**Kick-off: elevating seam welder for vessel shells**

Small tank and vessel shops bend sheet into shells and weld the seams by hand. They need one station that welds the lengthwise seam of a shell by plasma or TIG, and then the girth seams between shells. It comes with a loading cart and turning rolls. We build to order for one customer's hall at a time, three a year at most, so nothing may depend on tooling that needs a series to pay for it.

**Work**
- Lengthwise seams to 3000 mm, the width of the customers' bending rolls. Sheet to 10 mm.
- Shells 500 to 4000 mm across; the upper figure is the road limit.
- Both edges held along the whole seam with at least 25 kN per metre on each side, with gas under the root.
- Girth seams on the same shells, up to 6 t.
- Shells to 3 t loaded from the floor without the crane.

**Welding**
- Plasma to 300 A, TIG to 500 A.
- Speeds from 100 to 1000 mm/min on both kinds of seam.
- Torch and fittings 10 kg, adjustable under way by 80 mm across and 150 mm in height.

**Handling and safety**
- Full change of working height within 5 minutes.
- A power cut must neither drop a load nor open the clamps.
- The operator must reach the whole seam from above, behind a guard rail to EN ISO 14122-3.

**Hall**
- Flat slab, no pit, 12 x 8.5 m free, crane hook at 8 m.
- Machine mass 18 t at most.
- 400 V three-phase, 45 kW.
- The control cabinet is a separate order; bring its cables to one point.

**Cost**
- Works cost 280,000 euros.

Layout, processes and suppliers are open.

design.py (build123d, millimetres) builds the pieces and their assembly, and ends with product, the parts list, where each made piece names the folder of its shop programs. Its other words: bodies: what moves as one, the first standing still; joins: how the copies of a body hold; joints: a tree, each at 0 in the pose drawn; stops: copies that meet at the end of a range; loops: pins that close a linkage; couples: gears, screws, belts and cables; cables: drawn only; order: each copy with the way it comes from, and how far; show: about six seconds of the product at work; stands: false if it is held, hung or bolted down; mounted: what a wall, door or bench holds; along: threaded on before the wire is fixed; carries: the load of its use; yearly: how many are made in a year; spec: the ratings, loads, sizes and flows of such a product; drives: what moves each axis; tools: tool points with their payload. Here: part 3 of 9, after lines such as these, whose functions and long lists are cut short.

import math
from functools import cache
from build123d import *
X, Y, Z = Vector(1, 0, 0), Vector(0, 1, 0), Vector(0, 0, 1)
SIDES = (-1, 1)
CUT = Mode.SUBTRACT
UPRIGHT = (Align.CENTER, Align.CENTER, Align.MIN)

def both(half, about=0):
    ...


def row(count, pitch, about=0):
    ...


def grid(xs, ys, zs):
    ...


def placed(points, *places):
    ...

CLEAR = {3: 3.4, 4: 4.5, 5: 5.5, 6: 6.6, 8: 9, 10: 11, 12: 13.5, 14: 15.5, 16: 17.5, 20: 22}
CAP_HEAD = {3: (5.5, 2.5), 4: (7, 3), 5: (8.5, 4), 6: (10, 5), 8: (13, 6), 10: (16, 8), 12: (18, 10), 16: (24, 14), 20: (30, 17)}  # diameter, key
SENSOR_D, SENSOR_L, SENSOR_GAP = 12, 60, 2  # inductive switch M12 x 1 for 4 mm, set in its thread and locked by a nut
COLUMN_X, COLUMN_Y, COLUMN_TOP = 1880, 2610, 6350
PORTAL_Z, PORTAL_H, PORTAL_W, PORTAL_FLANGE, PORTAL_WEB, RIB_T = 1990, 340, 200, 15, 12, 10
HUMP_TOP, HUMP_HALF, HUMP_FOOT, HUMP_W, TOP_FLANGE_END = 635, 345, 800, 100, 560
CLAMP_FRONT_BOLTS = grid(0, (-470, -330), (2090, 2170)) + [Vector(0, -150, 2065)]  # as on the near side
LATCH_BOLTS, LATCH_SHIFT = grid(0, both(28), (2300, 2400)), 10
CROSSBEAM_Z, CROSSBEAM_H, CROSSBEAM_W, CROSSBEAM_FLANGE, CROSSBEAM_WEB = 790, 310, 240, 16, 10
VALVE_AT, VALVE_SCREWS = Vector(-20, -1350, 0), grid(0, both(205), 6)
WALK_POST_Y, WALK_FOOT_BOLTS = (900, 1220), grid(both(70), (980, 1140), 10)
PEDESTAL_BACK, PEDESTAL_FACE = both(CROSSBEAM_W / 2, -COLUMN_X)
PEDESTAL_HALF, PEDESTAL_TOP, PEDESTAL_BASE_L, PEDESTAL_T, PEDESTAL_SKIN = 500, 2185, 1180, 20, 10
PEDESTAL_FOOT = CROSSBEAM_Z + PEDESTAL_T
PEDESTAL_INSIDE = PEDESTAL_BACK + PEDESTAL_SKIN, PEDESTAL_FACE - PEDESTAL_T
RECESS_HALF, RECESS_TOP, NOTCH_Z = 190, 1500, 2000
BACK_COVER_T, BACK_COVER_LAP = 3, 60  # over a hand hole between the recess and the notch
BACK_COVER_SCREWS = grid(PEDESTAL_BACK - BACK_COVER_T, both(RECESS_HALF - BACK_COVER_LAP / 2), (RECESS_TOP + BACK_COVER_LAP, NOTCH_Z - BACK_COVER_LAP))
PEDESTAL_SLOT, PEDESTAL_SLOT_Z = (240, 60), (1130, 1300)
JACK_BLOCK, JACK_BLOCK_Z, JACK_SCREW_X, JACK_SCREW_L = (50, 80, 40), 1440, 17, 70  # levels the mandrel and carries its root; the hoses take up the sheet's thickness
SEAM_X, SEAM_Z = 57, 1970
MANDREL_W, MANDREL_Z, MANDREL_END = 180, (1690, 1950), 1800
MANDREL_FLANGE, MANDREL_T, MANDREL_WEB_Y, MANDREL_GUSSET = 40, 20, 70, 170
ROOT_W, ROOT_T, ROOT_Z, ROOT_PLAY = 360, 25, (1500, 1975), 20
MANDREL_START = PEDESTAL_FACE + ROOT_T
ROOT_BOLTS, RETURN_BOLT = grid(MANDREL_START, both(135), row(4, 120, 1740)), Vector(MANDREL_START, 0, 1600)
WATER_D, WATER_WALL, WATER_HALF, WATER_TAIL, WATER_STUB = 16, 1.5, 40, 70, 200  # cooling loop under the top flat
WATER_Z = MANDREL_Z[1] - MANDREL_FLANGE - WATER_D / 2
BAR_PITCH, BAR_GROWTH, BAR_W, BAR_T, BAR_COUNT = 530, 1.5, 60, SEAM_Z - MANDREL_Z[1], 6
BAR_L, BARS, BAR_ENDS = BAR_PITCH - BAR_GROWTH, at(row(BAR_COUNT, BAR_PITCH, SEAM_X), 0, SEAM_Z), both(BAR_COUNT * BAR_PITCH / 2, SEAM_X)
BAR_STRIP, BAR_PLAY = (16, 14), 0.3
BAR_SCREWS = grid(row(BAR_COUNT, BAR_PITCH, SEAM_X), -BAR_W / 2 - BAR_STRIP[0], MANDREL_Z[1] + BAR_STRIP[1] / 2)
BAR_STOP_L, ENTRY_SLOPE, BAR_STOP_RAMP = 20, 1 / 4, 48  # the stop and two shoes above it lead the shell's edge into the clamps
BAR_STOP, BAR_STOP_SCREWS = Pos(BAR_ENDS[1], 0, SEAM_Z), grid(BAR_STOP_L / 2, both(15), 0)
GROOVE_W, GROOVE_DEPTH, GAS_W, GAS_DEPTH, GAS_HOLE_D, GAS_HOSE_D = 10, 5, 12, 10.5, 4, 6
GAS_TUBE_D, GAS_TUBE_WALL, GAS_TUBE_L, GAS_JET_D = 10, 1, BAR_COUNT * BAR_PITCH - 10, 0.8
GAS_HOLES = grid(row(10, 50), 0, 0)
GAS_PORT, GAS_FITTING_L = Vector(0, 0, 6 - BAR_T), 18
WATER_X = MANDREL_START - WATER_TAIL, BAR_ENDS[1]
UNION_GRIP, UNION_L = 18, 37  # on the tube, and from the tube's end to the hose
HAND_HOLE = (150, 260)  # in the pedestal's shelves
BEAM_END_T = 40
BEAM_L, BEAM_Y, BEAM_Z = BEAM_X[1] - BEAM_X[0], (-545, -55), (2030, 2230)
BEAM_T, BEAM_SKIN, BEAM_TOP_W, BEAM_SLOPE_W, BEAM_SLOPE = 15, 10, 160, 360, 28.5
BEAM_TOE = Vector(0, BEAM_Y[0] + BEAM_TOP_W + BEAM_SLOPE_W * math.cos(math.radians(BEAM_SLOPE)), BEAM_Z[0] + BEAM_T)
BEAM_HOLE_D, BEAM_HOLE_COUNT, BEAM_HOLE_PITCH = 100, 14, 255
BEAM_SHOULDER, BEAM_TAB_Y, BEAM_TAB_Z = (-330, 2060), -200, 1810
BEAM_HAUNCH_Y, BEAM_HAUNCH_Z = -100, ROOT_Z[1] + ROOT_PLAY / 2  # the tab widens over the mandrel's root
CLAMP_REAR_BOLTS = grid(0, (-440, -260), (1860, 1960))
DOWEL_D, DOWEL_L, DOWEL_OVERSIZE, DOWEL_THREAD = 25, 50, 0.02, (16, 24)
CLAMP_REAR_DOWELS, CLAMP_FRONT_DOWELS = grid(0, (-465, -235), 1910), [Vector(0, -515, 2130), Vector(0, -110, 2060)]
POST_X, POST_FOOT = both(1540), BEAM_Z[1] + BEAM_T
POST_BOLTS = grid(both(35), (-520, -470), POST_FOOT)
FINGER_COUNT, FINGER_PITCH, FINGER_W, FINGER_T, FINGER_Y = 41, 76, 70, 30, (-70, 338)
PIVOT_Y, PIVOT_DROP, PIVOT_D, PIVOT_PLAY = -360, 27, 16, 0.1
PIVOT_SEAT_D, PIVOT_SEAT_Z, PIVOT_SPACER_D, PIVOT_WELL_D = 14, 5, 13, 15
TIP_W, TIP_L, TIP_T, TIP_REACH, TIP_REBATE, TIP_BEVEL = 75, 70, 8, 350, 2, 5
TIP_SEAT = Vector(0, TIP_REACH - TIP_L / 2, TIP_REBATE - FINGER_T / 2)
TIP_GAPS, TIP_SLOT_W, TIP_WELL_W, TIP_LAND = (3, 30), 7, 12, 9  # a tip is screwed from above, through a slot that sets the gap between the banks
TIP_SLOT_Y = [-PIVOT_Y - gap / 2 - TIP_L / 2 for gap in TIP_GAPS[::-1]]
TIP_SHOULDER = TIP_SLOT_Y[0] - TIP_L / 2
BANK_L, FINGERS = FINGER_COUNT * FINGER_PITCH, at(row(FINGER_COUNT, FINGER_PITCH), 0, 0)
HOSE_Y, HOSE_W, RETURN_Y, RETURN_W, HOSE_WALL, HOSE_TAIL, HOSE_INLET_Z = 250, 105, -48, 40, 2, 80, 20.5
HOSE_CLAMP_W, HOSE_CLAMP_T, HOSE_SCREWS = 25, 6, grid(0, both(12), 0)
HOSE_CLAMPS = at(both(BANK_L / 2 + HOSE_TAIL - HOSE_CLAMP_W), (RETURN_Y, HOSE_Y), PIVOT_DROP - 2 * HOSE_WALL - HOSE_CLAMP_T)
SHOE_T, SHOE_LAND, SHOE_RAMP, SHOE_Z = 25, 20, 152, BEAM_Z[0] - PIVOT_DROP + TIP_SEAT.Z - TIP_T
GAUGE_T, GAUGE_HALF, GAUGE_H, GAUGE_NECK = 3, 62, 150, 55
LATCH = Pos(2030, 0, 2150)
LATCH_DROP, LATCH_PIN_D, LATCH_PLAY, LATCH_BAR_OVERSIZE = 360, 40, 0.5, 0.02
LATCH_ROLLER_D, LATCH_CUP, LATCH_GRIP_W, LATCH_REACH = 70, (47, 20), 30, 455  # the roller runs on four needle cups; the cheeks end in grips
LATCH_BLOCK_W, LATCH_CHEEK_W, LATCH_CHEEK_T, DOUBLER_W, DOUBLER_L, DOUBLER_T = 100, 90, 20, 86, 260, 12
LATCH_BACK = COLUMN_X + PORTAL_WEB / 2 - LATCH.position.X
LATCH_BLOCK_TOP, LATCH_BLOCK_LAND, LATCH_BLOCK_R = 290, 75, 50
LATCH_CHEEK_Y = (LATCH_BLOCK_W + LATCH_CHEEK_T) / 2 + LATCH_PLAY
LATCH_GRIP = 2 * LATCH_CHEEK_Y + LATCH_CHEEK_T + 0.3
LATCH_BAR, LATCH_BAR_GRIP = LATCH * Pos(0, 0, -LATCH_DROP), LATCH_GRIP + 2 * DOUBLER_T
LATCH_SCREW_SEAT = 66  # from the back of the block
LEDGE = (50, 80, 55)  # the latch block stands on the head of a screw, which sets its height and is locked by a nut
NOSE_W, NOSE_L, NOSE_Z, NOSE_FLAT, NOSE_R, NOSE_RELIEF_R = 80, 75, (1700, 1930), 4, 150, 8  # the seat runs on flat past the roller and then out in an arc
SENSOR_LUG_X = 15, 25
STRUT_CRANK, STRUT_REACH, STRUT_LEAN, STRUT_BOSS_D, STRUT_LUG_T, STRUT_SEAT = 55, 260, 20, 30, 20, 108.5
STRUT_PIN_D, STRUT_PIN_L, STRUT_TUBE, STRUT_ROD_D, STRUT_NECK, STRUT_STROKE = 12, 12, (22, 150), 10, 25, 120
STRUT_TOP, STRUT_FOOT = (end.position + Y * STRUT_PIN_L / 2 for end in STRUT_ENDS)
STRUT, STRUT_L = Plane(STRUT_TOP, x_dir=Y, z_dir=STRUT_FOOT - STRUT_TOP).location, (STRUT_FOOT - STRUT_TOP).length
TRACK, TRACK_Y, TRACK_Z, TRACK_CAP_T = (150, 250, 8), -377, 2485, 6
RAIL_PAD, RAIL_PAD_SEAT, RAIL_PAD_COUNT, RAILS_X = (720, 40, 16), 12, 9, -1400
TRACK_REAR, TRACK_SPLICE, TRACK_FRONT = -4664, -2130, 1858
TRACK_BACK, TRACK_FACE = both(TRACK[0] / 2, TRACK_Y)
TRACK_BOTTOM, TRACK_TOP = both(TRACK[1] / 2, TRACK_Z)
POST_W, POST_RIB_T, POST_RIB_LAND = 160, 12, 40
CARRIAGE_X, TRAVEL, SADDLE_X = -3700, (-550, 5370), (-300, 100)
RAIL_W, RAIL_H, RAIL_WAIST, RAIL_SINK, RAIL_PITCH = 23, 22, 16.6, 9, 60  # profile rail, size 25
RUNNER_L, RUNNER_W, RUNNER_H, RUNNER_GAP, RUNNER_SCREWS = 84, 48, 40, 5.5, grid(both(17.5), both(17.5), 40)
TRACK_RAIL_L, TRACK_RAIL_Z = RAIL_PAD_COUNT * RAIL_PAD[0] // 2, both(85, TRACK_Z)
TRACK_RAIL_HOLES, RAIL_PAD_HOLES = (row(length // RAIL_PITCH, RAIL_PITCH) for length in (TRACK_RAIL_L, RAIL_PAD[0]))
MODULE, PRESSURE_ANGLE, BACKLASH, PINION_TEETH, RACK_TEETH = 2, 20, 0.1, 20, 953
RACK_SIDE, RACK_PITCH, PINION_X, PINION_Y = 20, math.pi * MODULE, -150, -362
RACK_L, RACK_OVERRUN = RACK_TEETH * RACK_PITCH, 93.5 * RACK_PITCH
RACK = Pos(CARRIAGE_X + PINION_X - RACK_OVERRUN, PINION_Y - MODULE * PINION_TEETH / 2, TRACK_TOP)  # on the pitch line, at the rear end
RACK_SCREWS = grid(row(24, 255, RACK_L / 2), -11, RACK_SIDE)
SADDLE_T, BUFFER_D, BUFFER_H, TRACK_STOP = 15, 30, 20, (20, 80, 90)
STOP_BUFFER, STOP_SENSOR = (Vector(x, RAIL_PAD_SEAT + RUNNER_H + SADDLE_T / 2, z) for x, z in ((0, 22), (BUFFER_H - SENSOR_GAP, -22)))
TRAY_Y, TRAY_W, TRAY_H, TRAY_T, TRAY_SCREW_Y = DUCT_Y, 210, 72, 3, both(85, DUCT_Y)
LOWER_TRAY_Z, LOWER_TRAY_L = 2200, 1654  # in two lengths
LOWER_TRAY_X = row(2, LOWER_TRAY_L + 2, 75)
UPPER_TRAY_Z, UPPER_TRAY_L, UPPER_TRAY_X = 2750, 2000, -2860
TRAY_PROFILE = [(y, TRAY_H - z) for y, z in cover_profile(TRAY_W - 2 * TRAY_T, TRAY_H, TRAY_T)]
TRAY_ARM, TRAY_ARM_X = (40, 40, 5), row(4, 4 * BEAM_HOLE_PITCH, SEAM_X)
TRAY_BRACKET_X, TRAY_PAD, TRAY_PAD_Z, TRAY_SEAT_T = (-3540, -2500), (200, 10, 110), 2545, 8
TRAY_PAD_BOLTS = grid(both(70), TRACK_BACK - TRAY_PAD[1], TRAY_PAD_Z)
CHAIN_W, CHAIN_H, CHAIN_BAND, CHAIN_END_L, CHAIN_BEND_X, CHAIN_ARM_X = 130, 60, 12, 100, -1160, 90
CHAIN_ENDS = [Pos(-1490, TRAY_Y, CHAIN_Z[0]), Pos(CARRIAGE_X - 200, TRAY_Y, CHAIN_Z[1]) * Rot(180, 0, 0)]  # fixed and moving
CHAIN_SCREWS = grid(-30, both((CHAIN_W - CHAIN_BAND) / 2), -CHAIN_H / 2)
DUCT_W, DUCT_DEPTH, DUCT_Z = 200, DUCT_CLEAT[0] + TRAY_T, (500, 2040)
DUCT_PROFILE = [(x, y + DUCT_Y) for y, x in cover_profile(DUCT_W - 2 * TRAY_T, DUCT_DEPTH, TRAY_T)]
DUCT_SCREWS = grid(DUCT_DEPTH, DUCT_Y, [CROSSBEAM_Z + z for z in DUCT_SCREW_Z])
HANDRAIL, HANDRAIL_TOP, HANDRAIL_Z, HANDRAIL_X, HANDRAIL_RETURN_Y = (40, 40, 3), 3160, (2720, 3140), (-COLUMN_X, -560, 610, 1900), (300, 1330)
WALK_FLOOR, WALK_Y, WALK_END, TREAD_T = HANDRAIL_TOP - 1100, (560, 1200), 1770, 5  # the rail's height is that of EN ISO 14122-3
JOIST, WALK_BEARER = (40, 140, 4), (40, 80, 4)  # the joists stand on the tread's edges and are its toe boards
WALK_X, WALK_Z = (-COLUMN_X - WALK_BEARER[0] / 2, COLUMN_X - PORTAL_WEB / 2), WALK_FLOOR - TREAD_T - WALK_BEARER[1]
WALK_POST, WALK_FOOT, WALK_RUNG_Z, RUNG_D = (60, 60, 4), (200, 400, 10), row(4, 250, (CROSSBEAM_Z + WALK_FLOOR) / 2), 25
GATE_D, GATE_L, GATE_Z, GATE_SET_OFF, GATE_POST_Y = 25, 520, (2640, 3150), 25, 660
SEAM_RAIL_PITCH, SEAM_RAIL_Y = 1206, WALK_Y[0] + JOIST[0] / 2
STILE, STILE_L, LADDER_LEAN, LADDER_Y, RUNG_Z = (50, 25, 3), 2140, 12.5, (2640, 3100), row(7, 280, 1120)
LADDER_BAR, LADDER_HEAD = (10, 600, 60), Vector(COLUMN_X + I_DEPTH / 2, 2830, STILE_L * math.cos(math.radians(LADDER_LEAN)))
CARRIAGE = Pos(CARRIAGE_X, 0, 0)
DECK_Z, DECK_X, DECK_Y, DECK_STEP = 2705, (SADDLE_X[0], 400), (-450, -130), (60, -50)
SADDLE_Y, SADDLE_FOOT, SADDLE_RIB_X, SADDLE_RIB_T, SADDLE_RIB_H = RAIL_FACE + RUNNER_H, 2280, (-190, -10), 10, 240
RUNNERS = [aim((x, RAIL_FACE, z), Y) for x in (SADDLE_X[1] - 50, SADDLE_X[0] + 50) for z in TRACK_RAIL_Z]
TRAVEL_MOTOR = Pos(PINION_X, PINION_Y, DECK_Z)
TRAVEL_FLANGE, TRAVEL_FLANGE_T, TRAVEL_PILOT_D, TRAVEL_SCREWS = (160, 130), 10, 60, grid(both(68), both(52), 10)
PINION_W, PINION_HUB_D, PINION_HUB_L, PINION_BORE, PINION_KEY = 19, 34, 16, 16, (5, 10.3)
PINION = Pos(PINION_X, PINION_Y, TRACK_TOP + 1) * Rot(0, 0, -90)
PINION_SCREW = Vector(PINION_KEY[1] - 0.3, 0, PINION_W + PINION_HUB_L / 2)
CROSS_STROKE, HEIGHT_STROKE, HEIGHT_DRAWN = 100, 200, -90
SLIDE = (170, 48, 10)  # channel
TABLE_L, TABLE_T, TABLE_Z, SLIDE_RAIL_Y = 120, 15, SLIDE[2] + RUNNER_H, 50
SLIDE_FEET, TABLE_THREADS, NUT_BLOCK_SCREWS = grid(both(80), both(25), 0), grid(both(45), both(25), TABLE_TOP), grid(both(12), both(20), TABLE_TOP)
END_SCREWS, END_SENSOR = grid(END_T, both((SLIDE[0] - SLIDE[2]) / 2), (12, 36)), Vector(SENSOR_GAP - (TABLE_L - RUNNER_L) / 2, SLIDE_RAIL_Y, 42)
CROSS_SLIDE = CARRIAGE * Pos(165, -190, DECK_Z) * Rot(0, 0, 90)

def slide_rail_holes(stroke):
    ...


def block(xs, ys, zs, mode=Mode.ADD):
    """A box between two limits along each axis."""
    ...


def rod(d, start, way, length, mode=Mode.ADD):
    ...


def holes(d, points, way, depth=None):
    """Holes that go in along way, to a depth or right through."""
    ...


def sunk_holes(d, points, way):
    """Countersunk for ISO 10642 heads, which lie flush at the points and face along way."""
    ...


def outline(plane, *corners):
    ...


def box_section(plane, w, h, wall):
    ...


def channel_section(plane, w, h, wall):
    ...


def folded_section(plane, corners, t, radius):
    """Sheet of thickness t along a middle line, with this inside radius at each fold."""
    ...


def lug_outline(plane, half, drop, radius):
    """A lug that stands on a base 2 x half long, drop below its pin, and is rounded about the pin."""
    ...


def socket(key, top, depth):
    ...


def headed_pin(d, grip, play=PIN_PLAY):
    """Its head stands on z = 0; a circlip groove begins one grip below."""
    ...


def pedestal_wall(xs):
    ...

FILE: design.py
def make_pedestal_front():
    with BuildPart() as plate:
        pedestal_wall((PEDESTAL_INSIDE[1], PEDESTAL_FACE))
        with BuildSketch(Plane.YZ.offset(PEDESTAL_FACE)):
            with Locations(*[(0, z) for z in PEDESTAL_SLOT_Z]):
                SlotOverall(*PEDESTAL_SLOT)
            with Locations((0, WATER_Z)):
                RectangleRounded(2 * WATER_HALF + 2 * WATER_D, 2 * WATER_D + ROOT_PLAY, WATER_D / 2)
        extrude(amount=-PEDESTAL_T, mode=CUT)
        holes(20, ROOT_BOLTS + [(PEDESTAL_FACE, s * p.Y, p.Z) for p in CLAMP_REAR_BOLTS for s in SIDES], X)
        holes(DOWEL_D, [(PEDESTAL_FACE, s * p.Y, p.Z) for p in CLAMP_REAR_DOWELS for s in SIDES], X)
    return plate.part


def make_pedestal_back():
    with BuildPart() as plate:
        pedestal_wall((PEDESTAL_BACK, PEDESTAL_INSIDE[0]))
        block((PEDESTAL_BACK, PEDESTAL_INSIDE[0]), both(RECESS_HALF), (PEDESTAL_FOOT, RECESS_TOP), CUT)
        with BuildSketch(Plane.YZ.offset(PEDESTAL_BACK)):
            with Locations((0, (RECESS_TOP + NOTCH_Z) / 2)):
                RectangleRounded(2 * (RECESS_HALF - BACK_COVER_LAP), NOTCH_Z - RECESS_TOP - 2 * BACK_COVER_LAP, 30)
        extrude(amount=PEDESTAL_SKIN, mode=CUT)
        holes(8, BACK_COVER_SCREWS, X)
    return plate.part


def make_pedestal_cover():
    with BuildPart() as cover:
        block((PEDESTAL_BACK - BACK_COVER_T, PEDESTAL_BACK), both(RECESS_HALF), (RECESS_TOP, NOTCH_Z))
        holes(CLEAR[8], BACK_COVER_SCREWS, X)
    return cover.part


def make_pedestal_side():
    with BuildPart() as plate:
        block(PEDESTAL_INSIDE, both(PEDESTAL_SKIN / 2), (PEDESTAL_FOOT, PEDESTAL_TOP - PEDESTAL_SKIN))
    return plate.part


def make_pedestal_cap():
    with BuildPart() as plate:
        block(PEDESTAL_INSIDE, both((PEDESTAL_HALF - RECESS_HALF) / 2), (-PEDESTAL_SKIN, 0))
    return plate.part


def make_pedestal_shelf():
    with BuildPart() as plate:
        block(PEDESTAL_INSIDE, both(RECESS_HALF), (-PEDESTAL_SKIN, 0))
        with BuildSketch():
            with Locations((sum(PEDESTAL_INSIDE) / 2, 0)):
                RectangleRounded(*HAND_HOLE, 30)
        extrude(amount=-PEDESTAL_SKIN, mode=CUT)
    return plate.part


def make_jack_block():
    with BuildPart() as bar:
        block((0, JACK_BLOCK[0]), both(JACK_BLOCK[1] / 2), (0, JACK_BLOCK[2]))
        holes(20, [(JACK_SCREW_X, 0, 0)], Z)
    return bar.part


# Mandrel
def make_mandrel_root():
    with BuildPart() as plate:
        block((PEDESTAL_FACE, MANDREL_START), both(ROOT_W / 2), ROOT_Z)
        with BuildSketch(Plane.YZ.offset(MANDREL_START)):
            with Locations(*[(p.Y, p.Z) for p in ROOT_BOLTS]):
                SlotCenterToCenter(ROOT_PLAY, CLEAR[20], rotation=90)
        extrude(amount=-ROOT_T, mode=CUT)
        holes(WATER_D + 1, grid(MANDREL_START, both(WATER_HALF), WATER_Z), X)
        holes(12, [RETURN_BOLT], X)
    return plate.part


def make_mandrel_top():
    with BuildPart() as flat:
        block((MANDREL_START, MANDREL_END), both(MANDREL_W / 2), (MANDREL_Z[1] - MANDREL_FLANGE, MANDREL_Z[1]))
        holes(6, placed(BAR_STOP_SCREWS, BAR_STOP), Z)
    return flat.part


def make_mandrel_bottom():
    with BuildPart() as flat:
        block((MANDREL_START, MANDREL_END), both(MANDREL_W / 2), (MANDREL_Z[0], MANDREL_Z[0] + MANDREL_FLANGE))
    return flat.part


def make_mandrel_web():
    with BuildPart() as flat:
        block((MANDREL_START, MANDREL_END), both(MANDREL_T / 2), (MANDREL_Z[0] + MANDREL_FLANGE, MANDREL_Z[1] - MANDREL_FLANGE))
    return flat.part


def make_mandrel_gusset():
    with BuildPart() as gusset:
        corners = (0, 0), (0, -MANDREL_GUSSET), (MANDREL_T, -MANDREL_GUSSET), (MANDREL_GUSSET, -MANDREL_T), (MANDREL_GUSSET, 0)
        extrude(outline(Plane.XZ, *corners), amount=MANDREL_T / 2, both=True)
    return gusset.part


def make_mandrel_end():
    with BuildPart() as plate:
        block((MANDREL_END, MANDREL_END + MANDREL_T), both(MANDREL_W / 2), MANDREL_Z)
    return plate.part


def make_mandrel_nose(stock=0):
    """The latch's roller lifts the hanging mandrel along the arc and stops at the chin; from 8 out, the load draws it home."""
    root, bar = MANDREL_END + MANDREL_T, LATCH_BAR.position
    chin, seat, run_out = bar.X - LATCH_ROLLER_D / 2, bar.Z + LATCH_ROLLER_D / 2, NOSE_L - NOSE_FLAT
    heel, toe = (bar.X + NOSE_FLAT, seat), (bar.X + NOSE_L, seat + NOSE_R - math.sqrt(NOSE_R**2 - run_out**2))
    with BuildPart() as nose:
        with BuildSketch(Plane.XZ):
            with BuildLine():
                Polyline(toe, (toe[0], NOSE_Z[1]), (root, NOSE_Z[1]), (root, NOSE_Z[0]), (chin - NOSE_L, NOSE_Z[0]), (chin, NOSE_Z[0] + NOSE_L), (chin, seat - stock),
                         (bar.X, seat - stock), heel)
                RadiusArc(heel, toe, -NOSE_R)
            make_face()
            with Locations((chin + NOSE_RELIEF_R, seat - stock)):
                Circle(NOSE_RELIEF_R, mode=CUT)
        extrude(amount=NOSE_W / 2, both=True)
    return nose.part


def make_water_loop():
    start, turn = WATER_X[0], WATER_X[1] - WATER_HALF
    with BuildPart() as loop:
        with BuildLine() as path:
            Line((start, -WATER_HALF), (turn, -WATER_HALF))
            ThreePointArc((turn, -WATER_HALF), (turn + WATER_HALF, 0), (turn, WATER_HALF))
            Line((turn, WATER_HALF), (turn - WATER_STUB, WATER_HALF))
        with BuildSketch(Plane((start, -WATER_HALF, 0), z_dir=X)):
            Circle(WATER_D / 2)
            Circle(WATER_D / 2 - WATER_WALL, mode=CUT)
        sweep(path=path.line)
    return loop.part


def make_water_return():
    with BuildPart() as tube:
        rod(WATER_D, (WATER_X[0], WATER_HALF, 0), X, WATER_X[1] - WATER_HALF - WATER_STUB - WATER_X[0])
        holes(WATER_D - 2 * WATER_WALL, [(0, WATER_HALF, 0)], X)
    return tube.part


@cache
def make_backing_bar():
    with BuildPart() as bar:
        block(both(BAR_L / 2), both(BAR_W / 2), (-BAR_T, 0))
        block(both(BAR_L / 2), both(GROOVE_W / 2), (-GROOVE_DEPTH, 0), CUT)
        block(both(BAR_L / 2), both(GAS_W / 2), (-BAR_T, GAS_DEPTH - BAR_T), CUT)
        holes(GAS_HOLE_D, GAS_HOLES, Z)
    return bar.part


def bar_strip(ys):
    block(BAR_ENDS, ys, (MANDREL_Z[1], MANDREL_Z[1] + BAR_STRIP[1]))


def make_bar_guide():
    with BuildPart() as strip:
        bar_strip((BAR_W / 2, BAR_W / 2 + BAR_STRIP[0]))
    return strip.part


def make_bar_keeper():
    with BuildPart() as strip:
        bar_strip((-BAR_W / 2 - BAR_PLAY - BAR_STRIP[0], -BAR_W / 2 - BAR_PLAY))
        holes(6, BAR_SCREWS, Y)
    return strip.part


def make_bar_stop():
    end = BAR_STOP_L + BAR_STOP_RAMP
    with BuildPart() as stop:
        extrude(outline(Plane.XZ, (0, 0), (0, -BAR_T), (end, -BAR_T), (end, -BAR_STOP_RAMP * ENTRY_SLOPE), (BAR_STOP_L, 0)), amount=BAR_W / 2, both=True)
        sunk_holes(6, BAR_STOP_SCREWS, Z)
    return stop.part


def make_gas_tube():
    with BuildPart() as tube:
        rod(GAS_TUBE_D, (0, 0, 0), X, GAS_TUBE_L)
        holes(GAS_TUBE_D - 2 * GAS_TUBE_WALL, [(0, 0, 0)], X)
        holes(GAS_JET_D, grid([p.X - BAR_ENDS[0] for p in placed(GAS_HOLES, *BARS)], 0, 0), Z, GAS_TUBE_D)
    return tube.part


def make_gas_plug():
    with BuildPart() as plug:
        rod(GAS_TUBE_D - 2 * GAS_TUBE_WALL - 0.1, (GAS_TUBE_L, 0, 0), -X, 10)
    return plug.part


def make_gas_inlet():
    with BuildPart() as bar:
        block((0, BAR_STOP_L), both(BAR_W / 2), (-BAR_T, 0))
        holes(5, [GAS_PORT], X)
    return bar.part


def make_gas_fitting():
    with BuildPart() as fitting:
        rod(10, (0, 0, 0), Z, GAS_FITTING_L)
        rod(5, (0, 0, 0), -Z, 5)
        Hole(1.3)
        holes(GAS_HOSE_D, [Z * GAS_FITTING_L], -Z, 13)
    return fitting.part


def make_water_union():
    """The tube ends on z = 0, and the hose goes on above."""
    with BuildPart() as union:
        with BuildSketch(Plane.XY.offset(-UNION_GRIP)):
            RegularPolygon(13.5, 6, major_radius=False)
        extrude(amount=UNION_GRIP + 12)
        rod(WATER_D + 4, (0, 0, 0), Z, UNION_L)
        Hole(WATER_D / 2 - WATER_WALL)
        holes(WATER_D, [(0, 0, 0)], -Z, UNION_GRIP)
    return union.part


def make_cable_lug():
    with BuildPart() as lug:
        block(both(16), (-16, 25), (0, 4))
        rod(21, (0, 22, 10.5), Y, 35)
        Hole(CLEAR[12] / 2)
    return lug.part


# Clamp beams
def make_clamp_beam_base():
    with BuildPart() as plate:
        block(both(BEAM_L / 2), BEAM_Y, (BEAM_Z[0], BEAM_Z[0] + BEAM_T))
        holes(8, [finger.position + Y * PIVOT_Y for finger in FINGERS], Z)
        holes(6, [clamp.position + p + Y * PIVOT_Y for clamp in HOSE_CLAMPS for p in HOSE_SCREWS], Z)
    return plate.part


def make_clamp_beam_web():
    with BuildPart() as web:
        block(both(BEAM_L / 2), (BEAM_Y[0], BEAM_Y[0] + BEAM_SKIN), (BEAM_Z[0] + BEAM_T, BEAM_Z[1] - BEAM_T))
        holes(BEAM_HOLE_D, grid(row(BEAM_HOLE_COUNT, BEAM_HOLE_PITCH), BEAM_Y[0], sum(BEAM_Z) / 2), Y)
    return web.part


def make_clamp_beam_top():
    with BuildPart() as flat:
        block(both(BEAM_L / 2), (BEAM_Y[0], BEAM_Y[0] + BEAM_TOP_W), (BEAM_Z[1] - BEAM_T, BEAM_Z[1]))
        holes(12, [p + X * x for x in POST_X for p in POST_BOLTS], Z)
    return flat.part


def make_clamp_beam_slope():
    with BuildPart() as plate:
        block(both(BEAM_L / 2), (-BEAM_SLOPE_W, 0), (0, BEAM_SKIN))
    return plate.part


def make_clamp_beam_rib():
    back, top = BEAM_Y[0] + BEAM_SKIN, BEAM_Z[1] - BEAM_T
    knee = BEAM_TOE.Y - (top - BEAM_TOE.Z) / math.tan(math.radians(BEAM_SLOPE))
    with BuildPart() as rib:
        extrude(outline(Plane.YZ, (back, BEAM_TOE.Z), (BEAM_TOE.Y, BEAM_TOE.Z), (knee, top), (back, top)), amount=BEAM_SKIN / 2, both=True)
    return rib.part


def beam_end(*lower_corners):
    corners = (BEAM_Y[1], BEAM_Z[0]), (BEAM_Y[1], BEAM_SHOULDER[1]), (BEAM_SHOULDER[0], BEAM_Z[1]), (BEAM_Y[0], BEAM_Z[1]), *lower_corners
    extrude(outline(Plane.YZ, *corners), amount=BEAM_END_T / 2, both=True)


def make_beam_front_end():
    with BuildPart() as plate:
        beam_end((BEAM_Y[0], BEAM_Z[0]))
        holes(20, CLAMP_FRONT_BOLTS, X)
        holes(DOWEL_D, CLAMP_FRONT_DOWELS, X)
    return plate.part


def make_beam_rear_end():
    with BuildPart() as plate:
        beam_end((BEAM_Y[0], BEAM_Z[0]), (-PEDESTAL_HALF, BEAM_TAB_Z), (BEAM_TAB_Y, BEAM_TAB_Z), (BEAM_TAB_Y, BEAM_HAUNCH_Z), (BEAM_HAUNCH_Y, BEAM_Z[0]))
        holes(CLEAR[20], CLAMP_REAR_BOLTS, X)
        holes(DOWEL_D, CLAMP_REAR_DOWELS, X)
    return plate.part


def make_entry_shoe():
    end, top = SHOE_LAND + SHOE_RAMP, BEAM_Z[0] + BEAM_T - SHOE_Z
    with BuildPart() as shoe:
        extrude(outline(Plane.XZ, (0, 0), (SHOE_LAND, 0), (end, SHOE_RAMP * ENTRY_SLOPE), (end, top), (0, top)), amount=SHOE_T / 2, both=True)
    return shoe.part


def make_seam_gauge():
    """Its gauging edge is x = 0, and y = 0 is the top of the bar; its ears rest on the toes of the beams."""
    toes, body = BEAM_TOE.Z - SEAM_Z, -BEAM_Y[1] - 5
    half = [(body, GAUGE_NECK + 7), (body, toes), (GAUGE_HALF, toes), (GAUGE_HALF, GAUGE_H)]
    blade = [(0, GAUGE_NECK), (0, 1 - GROOVE_DEPTH), (GROOVE_W / 2, 1 - GROOVE_DEPTH), (GROOVE_W / 2, GAUGE_NECK)]
    with BuildPart() as gauge:
        with BuildSketch():
            Polygon(*blade, *half, *[(-x, y) for x, y in half[::-1]], align=None)
            with Locations((0, GAUGE_H - 30)):
                SlotOverall(90, 28, mode=CUT)
        extrude(amount=GAUGE_T)
    return gauge.part


def make_pivot_rod():
    with BuildPart() as pin:
        rod(PIVOT_D - PIVOT_PLAY, (-FINGER_W / 2, 0, 0), X, FINGER_W)
        chamfer(pin.edges().filter_by(GeomType.CIRCLE), 0.5)
        holes(CLEAR[8], [(0, 0, 0)], Z)
        for s in SIDES:
            holes(PIVOT_SEAT_D, [Z * s * PIVOT_SEAT_Z], Z * s, PIVOT_D)
    return pin.part


@cache
def make_finger():
    tail, nose = FINGER_Y
    low, high = both(FINGER_T / 2)
    with BuildPart() as finger:
        extrude(outline(Plane.YZ, (tail, low), (nose, low), (nose - FINGER_T, high), (tail, high)), amount=FINGER_W / 2, both=True)
        block(both(FINGER_W / 2), (TIP_SHOULDER, nose), (low, TIP_SEAT.Z), CUT)
        holes(PIVOT_D, [(0, 0, 0)], X)
        holes(PIVOT_WELL_D, [(0, 0, 0)], Z)
        with BuildSketch(Plane.XY.offset(TIP_SEAT.Z + TIP_LAND)):
            SlotCenterPoint((0, nose), (0, TIP_SLOT_Y[0]), TIP_WELL_W)
        extrude(amount=FINGER_T, mode=CUT)
        with BuildSketch():
            SlotCenterPoint((0, sum(TIP_SLOT_Y) / 2), (0, TIP_SLOT_Y[0]), TIP_SLOT_W)
        extrude(amount=-FINGER_T, mode=CUT)
    return finger.part


@cache
def make_finger_tip():
    """Bevelled at both ends, so that it is turned round when one has worn."""
    with BuildPart() as tip:
        block(both(TIP_W / 2), both(TIP_L / 2), (-TIP_T, 0))
        chamfer(tip.edges().filter_by(Axis.X).group_by(Axis.Z)[-1], TIP_BEVEL)
        holes(6, [(0, 0, 0)], Z)
    return tip.part


def hose_ends(y, width):
    """The flattened ends of a hose, which hang from z = PIVOT_DROP."""
    block(both(BANK_L / 2 + HOSE_TAIL), both(width / 2, y), (PIVOT_DROP - 2 * HOSE_WALL, PIVOT_DROP))
    holes(CLEAR[6], [clamp.position + p for clamp in HOSE_CLAMPS for p in HOSE_SCREWS], Z)


def hose_section(y, width, low, high):
    with BuildSketch(Plane.YZ) as section:
        with Locations((y, (low + high) / 2)):
            RectangleRounded(width, high - low, (high - low) / 2 - 0.5)
    return section.sketch


def hose(y, width, lift):
    """The upper wall and the sides of a flat hose, with its air inlet at -x; the fingers move its lower wall."""
    with BuildPart() as upper:
        extrude(hose_section(y, width, FINGER_T / 2 + lift, PIVOT_DROP), amount=BANK_L / 2 + 4, both=True)
        hose_ends(y, width - 12 + 4 * lift)
        block(both(BANK_L / 2 + 0.2), both(width / 2 - 5, y), (0, PIVOT_DROP - HOSE_WALL), CUT)
        holes(4, [(0, y, HOSE_INLET_Z)], -X, BANK_L / 2 + 4)
    return upper.part


def hose_wall(y, width, lift):
    with BuildPart() as wall:
        extrude(hose_section(y, width - 11, FINGER_T / 2, PIVOT_DROP - HOSE_WALL - lift), amount=BANK_L / 2, both=True)
    return wall.part


def make_clamp_hose():
    return hose(HOSE_Y, HOSE_W, 1)


def make_clamp_hose_wall():
    return hose_wall(HOSE_Y, HOSE_W, 0.1)


def make_return_hose():
    return hose(RETURN_Y, RETURN_W, 2.5)


def make_return_hose_wall():
    return hose_wall(RETURN_Y, RETURN_W, 2.5)


@cache
def make_hose_clamp():
    with BuildPart() as strip:
        Box(HOSE_CLAMP_W, HOSE_W - 12, HOSE_CLAMP_T, align=UPRIGHT)
        holes(CLEAR[6], HOSE_SCREWS, Z)
    return strip.part


def make_valve_block():
    with BuildPart() as unit:
        block(both(70), both(225), (0, VALVE_SCREWS[0].Z))
        block(both(45), both(180), (0, 60))
        for y in row(4, 55, 60):
            block(both(55), both(18, y), (60, 105))
            rod(30, (30, y, 105), Z, 45)  # coil
        for y in (-150, -90):
            rod(50, (0, y, 60), Z, 70)  # filter and regulator
            rod(34, (0, y, 130), Z, 35)
        rod(44, (-15, -90, 100), -X, 36)  # gauge
        holes(CLEAR[8], VALVE_SCREWS, Z)
    return unit.part


# Latch
def make_latch_block():
    with BuildPart() as head:
        with BuildSketch(Plane.XZ):
            with BuildLine():
                Polyline((LATCH_BLOCK_R, 0), (LATCH_BACK + LATCH_BLOCK_LAND, LATCH_BLOCK_TOP), (LATCH_BACK, LATCH_BLOCK_TOP), (LATCH_BACK, -LATCH_BLOCK_R), (0, -LATCH_BLOCK_R))
                RadiusArc((0, -LATCH_BLOCK_R), (LATCH_BLOCK_R, 0), -LATCH_BLOCK_R)
            make_face()
        extrude(amount=LATCH_BLOCK_W / 2, both=True)
        holes(LATCH_PIN_D, [(0, 0, 0)], Y)
        screws = [(LATCH_BACK + LATCH_SCREW_SEAT, p.Y, p.Z - LATCH.position.Z) for p in LATCH_BOLTS]
        holes(CLEAR[16], screws, X)
        holes(CAP_HEAD[16][0] + 2, screws, X, -LATCH_BACK)
    return head.part


def make_latch_ledge():
    with BuildPart() as bar:
        block((0, LEDGE[0]), both(LEDGE[1] / 2), (0, LEDGE[2]))
        holes(20, [(LEDGE[0] / 2, 0, 0)], Z)
    return bar.part


def latch_link(length, width, t):
    """A link with round ends, of which the lower is centred on the bar."""
    with BuildSketch(Plane.XZ) as link:
        with Locations((0, length / 2 - LATCH_DROP)):
            SlotCenterToCenter(length, width, rotation=90)
    extrude(link.sketch, amount=t / 2, both=True)


def make_latch_cheek():
    with BuildPart() as cheek:
        latch_link(LATCH_DROP, LATCH_CHEEK_W, LATCH_CHEEK_T)
        with BuildSketch(Plane.XZ):
            SlotCenterPoint((0, -LATCH_DROP), (0, LATCH_GRIP_W / 2 - LATCH_REACH), LATCH_GRIP_W)
            SlotCenterPoint((0, 0), (0, STRUT_CRANK), STRUT_BOSS_D + 10)
        extrude(amount=LATCH_CHEEK_T / 2, both=True)
        holes(LATCH_PIN_D, grid(0, 0, (0, -LATCH_DROP)), Y)
    return cheek.part


def make_latch_doubler():
    with BuildPart() as doubler:
        latch_link(DOUBLER_L, DOUBLER_W, DOUBLER_T)
        holes(LATCH_PIN_D, [(0, 0, -LATCH_DROP)], Y)
    return doubler.part


def make_latch_bar():
    return headed_pin(LATCH_PIN_D, LATCH_BAR_GRIP, -LATCH_BAR_OVERSIZE)


def make_latch_roller():
    with BuildPart() as roller:
        Cylinder(LATCH_ROLLER_D / 2, LATCH_BLOCK_W)
        Hole(LATCH_CUP[0] / 2)
        chamfer(roller.edges().filter_by(GeomType.CIRCLE), 1)
    return roller.part


def make_strut_boss():
    with BuildPart() as boss:
        rod(STRUT_BOSS_D, (0, 0, 0), -Y, STRUT_SEAT - LATCH_CHEEK_Y - LATCH_CHEEK_T / 2)
        holes(10, [(0, 0, 0)], Y)
    return boss.part


def make_strut_lug():
    with BuildPart() as lug:
        extrude(lug_outline(Plane((0, 0, 0), x_dir=Z, z_dir=Y), 25, STRUT_TOP.X - LATCH.position.X - LATCH_BACK, STRUT_BOSS_D / 2), amount=-STRUT_LUG_T)
        holes(10, [(0, 0, 0)], Y)
    return lug.part


@cache
def make_shoulder_screw():
    """Its shoulder bears on z = 0."""
    with BuildPart() as screw:
        rod(10, (0, 0, 0), -Z, 16)
        rod(STRUT_PIN_D, (0, 0, 0), Z, STRUT_PIN_L)
        rod(18, (0, 0, STRUT_PIN_L), Z, 9)
        socket(6, STRUT_PIN_L + 9, 5)
    return screw.part


def strut_eye(z, way):
    rod(STRUT_ROD_D, (0, 0, z), Z * way, STRUT_NECK)
    rod(2 * STRUT_PIN_D, (0.25 - STRUT_PIN_L / 2, 0, z), X, STRUT_PIN_L - 0.5)
    holes(STRUT_PIN_D + 0.1, [(0, 0, z)], X)


def make_gas_spring_tube():
    d, length = STRUT_TUBE
    with BuildPart() as tube:
        rod(d, (0, 0, STRUT_NECK), Z, length)
        strut_eye(0, 1)
        rod(d - 3, (0, 0, STRUT_NECK + 5), Z, STRUT_STROKE + 10, CUT)
        rod(STRUT_ROD_D + 0.1, (0, 0, STRUT_NECK + 5), Z, length, CUT)
    return tube.part


def make_gas_spring_rod():
    piston = STRUT_L - STRUT_TUBE[1] - STRUT_NECK + 5
    with BuildPart() as plunger:
        rod(STRUT_TUBE[0] - 3.1, (0, 0, piston), Z, 10)
        rod(STRUT_ROD_D, (0, 0, piston), Z, STRUT_L - STRUT_NECK - piston)
        strut_eye(STRUT_L, -1)
    return plunger.part


def make_latch_pin():
    return headed_pin(LATCH_PIN_D, LATCH_GRIP)


def make_sensor_lug():
    with BuildPart() as lug:
        block([-x for x in SENSOR_LUG_X], both(20), both(25))
        holes(SENSOR_D, [(0, 0, 0)], X)
    return lug.part


# Track
def track_tube(start, end):
    extrude(box_section(Plane((start, TRACK_Y, TRACK_Z), x_dir=Y, z_dir=X), *TRACK), amount=end - start)
    holes(6, [p for p in (RACK.position + screw - Z * RACK_SIDE for screw in RACK_SCREWS) if start < p.X < end], -Z, TRACK[2])


def make_track():
    with BuildPart() as tube:
        track_tube(TRACK_SPLICE, TRACK_FRONT)
    return tube.part


def make_track_extension():
    with BuildPart() as tube:
        track_tube(TRACK_REAR, TRACK_SPLICE)
        holes(8, [p + Vector(x, TRAY_PAD[1]) for x in TRAY_BRACKET_X for p in TRAY_PAD_BOLTS], Y, TRACK[2])
    return tube.part


@cache
def make_tube_cap():
    with BuildPart() as cap:
        with BuildSketch():
            RectangleRounded(TRACK[0], TRACK[1], 2 * TRACK[2])
        extrude(amount=TRACK_CAP_T)
    return cap.part


def make_post_seat():
    with BuildPart() as seat:
        block(both(POST_W / 2), (BEAM_Y[0], BEAM_Y[0] + BEAM_TOP_W), (BEAM_Z[1], POST_FOOT))
        holes(CLEAR[12], POST_BOLTS, Z)
    return seat.part


def make_post_rib():
    with BuildPart() as rib:
        corners = ((BEAM_Y[0], POST_FOOT), (BEAM_Y[0] + BEAM_TOP_W, POST_FOOT), (TRACK_FACE, TRACK_BOTTOM - 20), (TRACK_FACE, TRACK_BOTTOM), (TRACK_BACK, TRACK_BOTTOM),
                   (TRACK_BACK, TRACK_TOP), (TRACK_BACK - POST_RIB_LAND, TRACK_TOP), (BEAM_Y[0], TRACK_BOTTOM))
        extrude(outline(Plane.YZ, *corners), amount=POST_RIB_T / 2, both=True)
    return rib.part

def make_rail_pad():
    """The rail lies against the shoulder at +y, which is the lower edge."""
    length, width, height = RAIL_PAD
    with BuildPart() as pad:
        Box(length, width, height, align=UPRIGHT)
        block(both(length / 2), (-width / 2, RAIL_W / 2), (RAIL_PAD_SEAT, height), CUT)
        holes(6, grid(RAIL_PAD_HOLES, 0, 0), Z)
    return pad.part


def rail_section(play=0):
    w, n, h = RAIL_W / 2 + play, RAIL_WAIST / 2 + play, RAIL_H
    half = [(w, 0), (w, 0.45 * h), (n, 0.58 * h), (n, 0.68 * h), (w, 0.8 * h), (w, h + play)]
    return outline(Plane.YZ, *half, *[(-y, z) for y, z in half[::-1]])


def profile_rail(length, hole_xs):
    with BuildPart() as rail:
        extrude(rail_section(), amount=length / 2, both=True)
        with Locations(*grid(hole_xs, 0, RAIL_H)):
            CounterBoreHole(3.5, 5.5, RAIL_SINK)
    return rail.part


@cache
def make_track_rail():
    return profile_rail(TRACK_RAIL_L, TRACK_RAIL_HOLES)


@cache
def make_runner():
    with BuildPart() as runner:
        block(both(29), both(RUNNER_W / 2), (RUNNER_GAP, RUNNER_H))
        block(both(RUNNER_L / 2), both(RUNNER_W / 2 - 1), (RUNNER_GAP, RUNNER_H - 2))  # end caps with wipers
        extrude(rail_section(0.04), amount=RUNNER_L / 2, both=True, mode=CUT)
        holes(6, RUNNER_SCREWS, -Z, 10)
    return runner.part


def make_rack():
    """Its pitch line is the x axis; the teeth point to +y."""
    slope, half_gap = math.tan(math.radians(PRESSURE_ANGLE)), (RACK_PITCH / 2 + BACKLASH) / 2
    flank = [(half_gap + MODULE * slope, MODULE), (half_gap - 1.25 * MODULE * slope, -1.25 * MODULE)]
    gap = [(-x, y) for x, y in flank] + flank[::-1]
    teeth = [((k + 0.5) * RACK_PITCH + x, y) for k in range(RACK_TEETH) for x, y in gap]
    edge = Wire.make_polygon([(0, MODULE - RACK_SIDE), (0, MODULE), *teeth, (RACK_L, MODULE), (RACK_L, MODULE - RACK_SIDE)][::-1])
    plan = Face(edge, [Wire.make_circle(CLEAR[6] / 2, Plane((p.X, p.Y))) for p in RACK_SCREWS])
    with BuildPart() as rack:
        extrude(plan, amount=RACK_SIDE, dir=Z, clean=False)
    return rack.part


def make_track_stop():
    with BuildPart() as bar:
        block((-TRACK_STOP[0], 0), (0, TRACK_STOP[1]), both(TRACK_STOP[2] / 2))
        holes(8, [STOP_BUFFER], X)
        holes(SENSOR_D, [STOP_SENSOR], X)
    return bar.part


def make_buffer():
    with BuildPart() as buffer:
        Cylinder(BUFFER_D / 2, BUFFER_H, align=UPRIGHT)
        fillet(buffer.edges().sort_by(Axis.Z)[-1], 3)
        rod(8, (0, 0, 0), -Z, 18)
    return buffer.part


# Trays, chain and duct
def tray(length, x, screws):
    with BuildPart() as channel:
        extrude(folded_section(Plane.YZ, TRAY_PROFILE, TRAY_T, TRAY_T), amount=length / 2, both=True)
        for d, points in screws.items():
            holes(CLEAR[d], [(p.X - x, p.Y - TRAY_Y, TRAY_T) for p in points], Z)
    return channel.part


def make_lower_tray():
    return tray(LOWER_TRAY_L, LOWER_TRAY_X[0], {5: grid(TRAY_ARM_X[:2], TRAY_SCREW_Y, 0), 6: placed(CHAIN_SCREWS, CHAIN_ENDS[0])})


def make_lower_tray_extension():
    return tray(LOWER_TRAY_L, LOWER_TRAY_X[1], {5: grid(TRAY_ARM_X[2:], TRAY_SCREW_Y, 0)})


def make_upper_tray():
    return tray(UPPER_TRAY_L, UPPER_TRAY_X, {8: grid(TRAY_BRACKET_X, TRAY_SCREW_Y, 0)})


def tube_along(way, start, length, size):
    """A hollow section from a point along an axis; size is its width on the next axis, on the one after, and its wall."""
    extrude(box_section(Plane(start, x_dir=Vector(way.Z, way.X, way.Y), z_dir=way), *size), amount=length)


def make_tray_arm():
    start = TRAY_Y - TRAY_W / 2
    with BuildPart() as arm:
        tube_along(Y, (0, start, LOWER_TRAY_Z - TRAY_ARM[0] / 2), BEAM_Y[0] - start, TRAY_ARM)
        holes(5, grid(0, TRAY_SCREW_Y, LOWER_TRAY_Z), -Z, TRAY_ARM[2])
    return arm.part


def make_tray_pad():
    with BuildPart() as pad:
        block(both(TRAY_PAD[0] / 2), (TRACK_BACK - TRAY_PAD[1], TRACK_BACK), both(TRAY_PAD[2] / 2, TRAY_PAD_Z))
        holes(CLEAR[8], TRAY_PAD_BOLTS, Y)
    return pad.part


def make_tray_outrigger():
    start = TRAY_Y - TRAY_ARM[0] / 2
    with BuildPart() as arm:
        tube_along(Y, (0, start, TRAY_PAD_Z + TRAY_ARM[0] / 2), TRACK_BACK - TRAY_PAD[1] - start, TRAY_ARM)
    return arm.part


def make_tray_post():
    foot = TRAY_PAD_Z + TRAY_ARM[0]
    with BuildPart() as post:
        tube_along(Z, (0, TRAY_Y, foot), UPPER_TRAY_Z - TRAY_SEAT_T - foot, TRAY_ARM)
    return post.part


def make_tray_seat():
    with BuildPart() as seat:
        block(both(TRAY_ARM[0] / 2 + 5), both(TRAY_W / 2, TRAY_Y), (UPPER_TRAY_Z - TRAY_SEAT_T, UPPER_TRAY_Z))
        holes(8, grid(0, TRAY_SCREW_Y, UPPER_TRAY_Z), Z)
    return seat.part


@cache
def make_chain_end():
    with BuildPart() as bracket:
        Box(CHAIN_END_L, CHAIN_W, CHAIN_H)
        Box(CHAIN_END_L, CHAIN_W - 2 * CHAIN_BAND, CHAIN_H - CHAIN_BAND, mode=CUT)
        holes(6, CHAIN_SCREWS, Z, 16)
    return bracket.part


def make_cable_duct():
    with BuildPart() as duct:
        extrude(folded_section(Plane.XY.offset(DUCT_Z[0]), DUCT_PROFILE, TRAY_T, TRAY_T), amount=DUCT_Z[1] - DUCT_Z[0], dir=Z)
        holes(CLEAR[8], DUCT_SCREWS, X)
    return duct.part


# Walkway and ladder
def make_walkway_foot():
    with BuildPart() as foot:
        block(both(WALK_FOOT[0] / 2), both(WALK_FOOT[1] / 2, sum(WALK_POST_Y) / 2), (0, WALK_FOOT[2]))
        holes(CLEAR[12], WALK_FOOT_BOLTS, Z)
    return foot.part


def make_walkway_post():
    with BuildPart() as post:
        tube_along(Z, (0, 0, WALK_FOOT[2]), WALK_Z - CROSSBEAM_Z - WALK_FOOT[2], WALK_POST)
    return post.part


def rung(ys, stile_w):
    with BuildPart() as bar:
        rod(RUNG_D, (0, ys[0] + stile_w / 2, 0), Y, ys[1] - ys[0] - stile_w)
    return bar.part


def make_walkway_rung():
    return rung(WALK_POST_Y, WALK_POST[1])


def make_walkway_bearer():
    width, height, wall = WALK_BEARER
    with BuildPart() as tube:
        tube_along(Y, (-COLUMN_X, WALK_Y[0], WALK_Z + height / 2), WALK_POST_Y[1] + WALK_POST[1] / 2 - WALK_Y[0], (height, width, wall))
    return tube.part


def make_walkway_joist():
    with BuildPart() as joist:
        tube_along(X, (WALK_X[0], 0, WALK_FLOOR + JOIST[1] / 2), WALK_X[1] - WALK_X[0], JOIST)
    return joist.part


def make_walkway_tread():
    with BuildPart() as plate:
        block((WALK_X[0], WALK_END), WALK_Y, (WALK_FLOOR - TREAD_T, WALK_FLOOR))
    return plate.part


def handrail_post(foot):
    with BuildPart() as post:
        tube_along(Z, (0, 0, foot), HANDRAIL_TOP - foot, HANDRAIL)
    return post.part


def make_handrail_post():
    return handrail_post(WALK_FLOOR)


def make_corner_handrail_post():
    return handrail_post(PORTAL_Z + PORTAL_H)


def make_short_handrail_post():
    return handrail_post(PORTAL_Z + HUMP_TOP + PORTAL_FLANGE)


def make_handrail():
    with BuildPart() as rail:
        tube_along(X, (HANDRAIL_X[0] - HANDRAIL[0] / 2, WALK_Y[1] + 1.5 * HANDRAIL[0], 0), HANDRAIL_X[-1] - HANDRAIL_X[0] + HANDRAIL[0], HANDRAIL)
    return rail.part


def make_handrail_return():
    with BuildPart() as rail:
        tube_along(Y, (HANDRAIL_X[-1] + HANDRAIL[0], HANDRAIL_RETURN_Y[0], 0), HANDRAIL_RETURN_Y[1] - HANDRAIL_RETURN_Y[0], HANDRAIL)
    return rail.part


def make_seam_rail_post():
    foot = WALK_FLOOR + JOIST[1]
    with BuildPart() as post:
        tube_along(Z, (0, 0, foot), HANDRAIL_TOP - HANDRAIL[1] - foot, HANDRAIL)
    return post.part


def make_seam_knee_rail():
    length = SEAM_RAIL_PITCH - HANDRAIL[0]
    with BuildPart() as rail:
        tube_along(X, (-length / 2, 0, 0), length, HANDRAIL)
    return rail.part


def make_seam_rail():
    """It lies on its posts and ends at the upper handrail return."""
    with BuildPart() as rail:
        tube_along(X, (HANDRAIL_X[0] - HANDRAIL[0] / 2, 0, 0), HANDRAIL_X[-1] - HANDRAIL_X[0] + HANDRAIL[0], HANDRAIL)
    return rail.part


def make_gate_hinge():
    """A strip with two knuckles, which hold the closing spring; z is the hinge's axis."""
    back, post = -GATE_D / 2, (GATE_SET_OFF, GATE_SET_OFF + HANDRAIL[0] - 5)
    with BuildPart() as hinge:
        block((back, back + 8), post, (GATE_Z[0] - 53, GATE_Z[1] - 13))
        for z in GATE_Z:
            block((back, -back), (back - 2, post[1]), (z - 53, z - 13))
        holes(GATE_D - 4.8, [(0, 0, 0)], Z)
    return hinge.part


def make_gate():
    low, high = GATE_Z
    with BuildPart() as gate:
        with BuildLine(Plane.YZ) as path:
            FilletPolyline((15, low), (-GATE_L, low), (-GATE_L, high), (15, high), radius=60)
        with BuildSketch(Plane((0, 15, low), z_dir=Y)):
            Circle(GATE_D / 2)
        sweep(path=path.line)
        rod(GATE_D - 5, (0, 0, low - 60), Z, high - low + 60)
        rod(GATE_D, (0, 0, low - 60), Z, 6.5)
    return gate.part


def make_ladder_stile():
    with BuildPart() as stile:
        tube_along(Z, (STILE[0] / 2, 0, -STILE[0]), STILE_L + STILE[0], STILE)
        split(bisect_by=Plane.XY.rotated((0, LADDER_LEAN, 0)))
    return stile.part


def make_ladder_rung():
    return rung(LADDER_Y, STILE[1])


def make_ladder_bar():
    with BuildPart() as bar:
        block((0, LADDER_BAR[0]), both(LADDER_BAR[1] / 2), both(LADDER_BAR[2] / 2))
    return bar.part


# Carriage
def make_carriage_deck():
    with BuildPart() as deck:
        block(DECK_X, DECK_Y, (DECK_Z - SADDLE_T, DECK_Z))
        block((DECK_STEP[0], DECK_X[1]), (DECK_Y[1], DECK_STEP[1]), (DECK_Z - SADDLE_T, DECK_Z))
        holes(TRAVEL_PILOT_D + 4, [TRAVEL_MOTOR.position], Z)  # the pinion is set into mesh within the play of the motor's screws
        holes(8, placed(TRAVEL_SCREWS, TRAVEL_MOTOR), Z)
        holes(CLEAR[8], placed(SLIDE_FEET, CARRIAGE.inverse() * CROSS_SLIDE), Z)
    return deck.part


def make_carriage_saddle():
    with BuildPart() as saddle:
        block(SADDLE_X, (SADDLE_Y, SADDLE_Y + SADDLE_T), (SADDLE_FOOT, DECK_Z - SADDLE_T))
        holes(CLEAR[6], placed(RUNNER_SCREWS, *RUNNERS), Y)
    return saddle.part


def make_saddle_rib():
    root, top = SADDLE_Y + SADDLE_T, DECK_Z - SADDLE_T
    with BuildPart() as rib:
        corners = (root, top), (root, top - SADDLE_RIB_H), (root + 15, top - SADDLE_RIB_H), (DECK_Y[1], top - 15), (DECK_Y[1], top)
        extrude(outline(Plane.YZ, *corners), amount=SADDLE_RIB_T / 2, both=True)
    return rib.part


def make_travel_motor():
    worm = Vector(36, 0, 62)
    with BuildPart() as motor:
        with BuildSketch():
            RectangleRounded(*TRAVEL_FLANGE, 10)
        extrude(amount=TRAVEL_FLANGE_T)
        rod(TRAVEL_PILOT_D, (0, 0, 0), -Z, 8)
        Cylinder(48, 95, align=UPRIGHT)
        fillet(motor.edges().sort_by(Axis.Z)[-1], 8)
        rod(44, worm + Y * 40, -Y, 110)
        rod(80, worm - Y * 70, -Y, 160)
        rod(56, worm - Y * 230, -Y, 35)  # encoder
        rod(25.1, (0, 0, -8), Z, 83, CUT)
        rod(56.2, (0, 0, 49.9), Z, 20.2, CUT)  # worm wheel
        holes(CLEAR[8], TRAVEL_SCREWS, -Z, TRAVEL_FLANGE_T)
    return motor.part


def make_travel_motor_shaft():
    """It stands on the pinion's lower face."""
    seat, face = PINION_W + PINION_HUB_L, DECK_Z - PINION.position.Z
    with BuildPart() as shaft:
        rod(PINION_BORE, (0, 0, 0), Z, seat)
        rod(25, (0, 0, seat), Z, face + 74 - seat)
        rod(56, (0, 0, face + 50), Z, 20)
        block((0, PINION_SCREW.X), both(PINION_KEY[0] / 2), (2, seat - 2))
    return shaft.part


def make_pinion():
    pitch_r = MODULE * PINION_TEETH / 2
    base_r, root_r, tip_r = pitch_r * math.cos(math.radians(PRESSURE_ANGLE)), pitch_r - 1.25 * MODULE, pitch_r + MODULE

    def flank(r, side):
        roll = [math.acos(base_r / max(radius, base_r)) for radius in (pitch_r, r)]
        angle = (RACK_PITCH / 2 - BACKLASH) / (2 * pitch_r) + math.tan(roll[0]) - roll[0] - math.tan(roll[1]) + roll[1]
        return r * math.cos(angle), side * r * math.sin(angle)

    with BuildSketch() as tooth:
        with BuildLine():
            for s in SIDES:
                Line(flank(root_r - 1, s), flank(base_r, s))
                Spline(*[flank(base_r + (tip_r - base_r) * k / 5, s) for k in range(6)])
            ThreePointArc(flank(tip_r, -1), (tip_r, 0), flank(tip_r, 1))
            Line(flank(root_r - 1, -1), flank(root_r - 1, 1))
        make_face()
    with BuildPart() as pinion:
        with BuildSketch():
            Circle(root_r)
            with PolarLocations(0, PINION_TEETH):
                add(tooth.sketch)
        extrude(amount=PINION_W)
        rod(PINION_HUB_D, (0, 0, PINION_W), Z, PINION_HUB_L)
        Hole(PINION_BORE / 2)
        block((0, PINION_KEY[1]), both(PINION_KEY[0] / 2), (0, PINION_W + PINION_HUB_L), CUT)
        holes(5, [Z * PINION_SCREW.Z], X, PINION_HUB_D)
    return pinion.part


# Slide modules
def slide_bed(stroke):
    half = (TABLE_L + stroke) / 2
    with BuildPart() as bed:
        extrude(channel_section(Plane.YZ, *SLIDE), amount=half, both=True)
        holes(6, grid(slide_rail_holes(stroke), both(SLIDE_RAIL_Y), 0), Z)
        holes(8, SLIDE_FEET, Z)
        for s in SIDES:
            holes(5, [(s * half, p.Y, p.Z) for p in END_SCREWS], X * -s, 15)
    return bed.part


def make_cross_bed():
    return slide_bed(CROSS_STROKE)


def make_height_bed():
    return slide_bed(HEIGHT_STROKE)


def make_slide_rail(stroke):
    return profile_rail(TABLE_L + stroke - 2, slide_rail_holes(stroke))
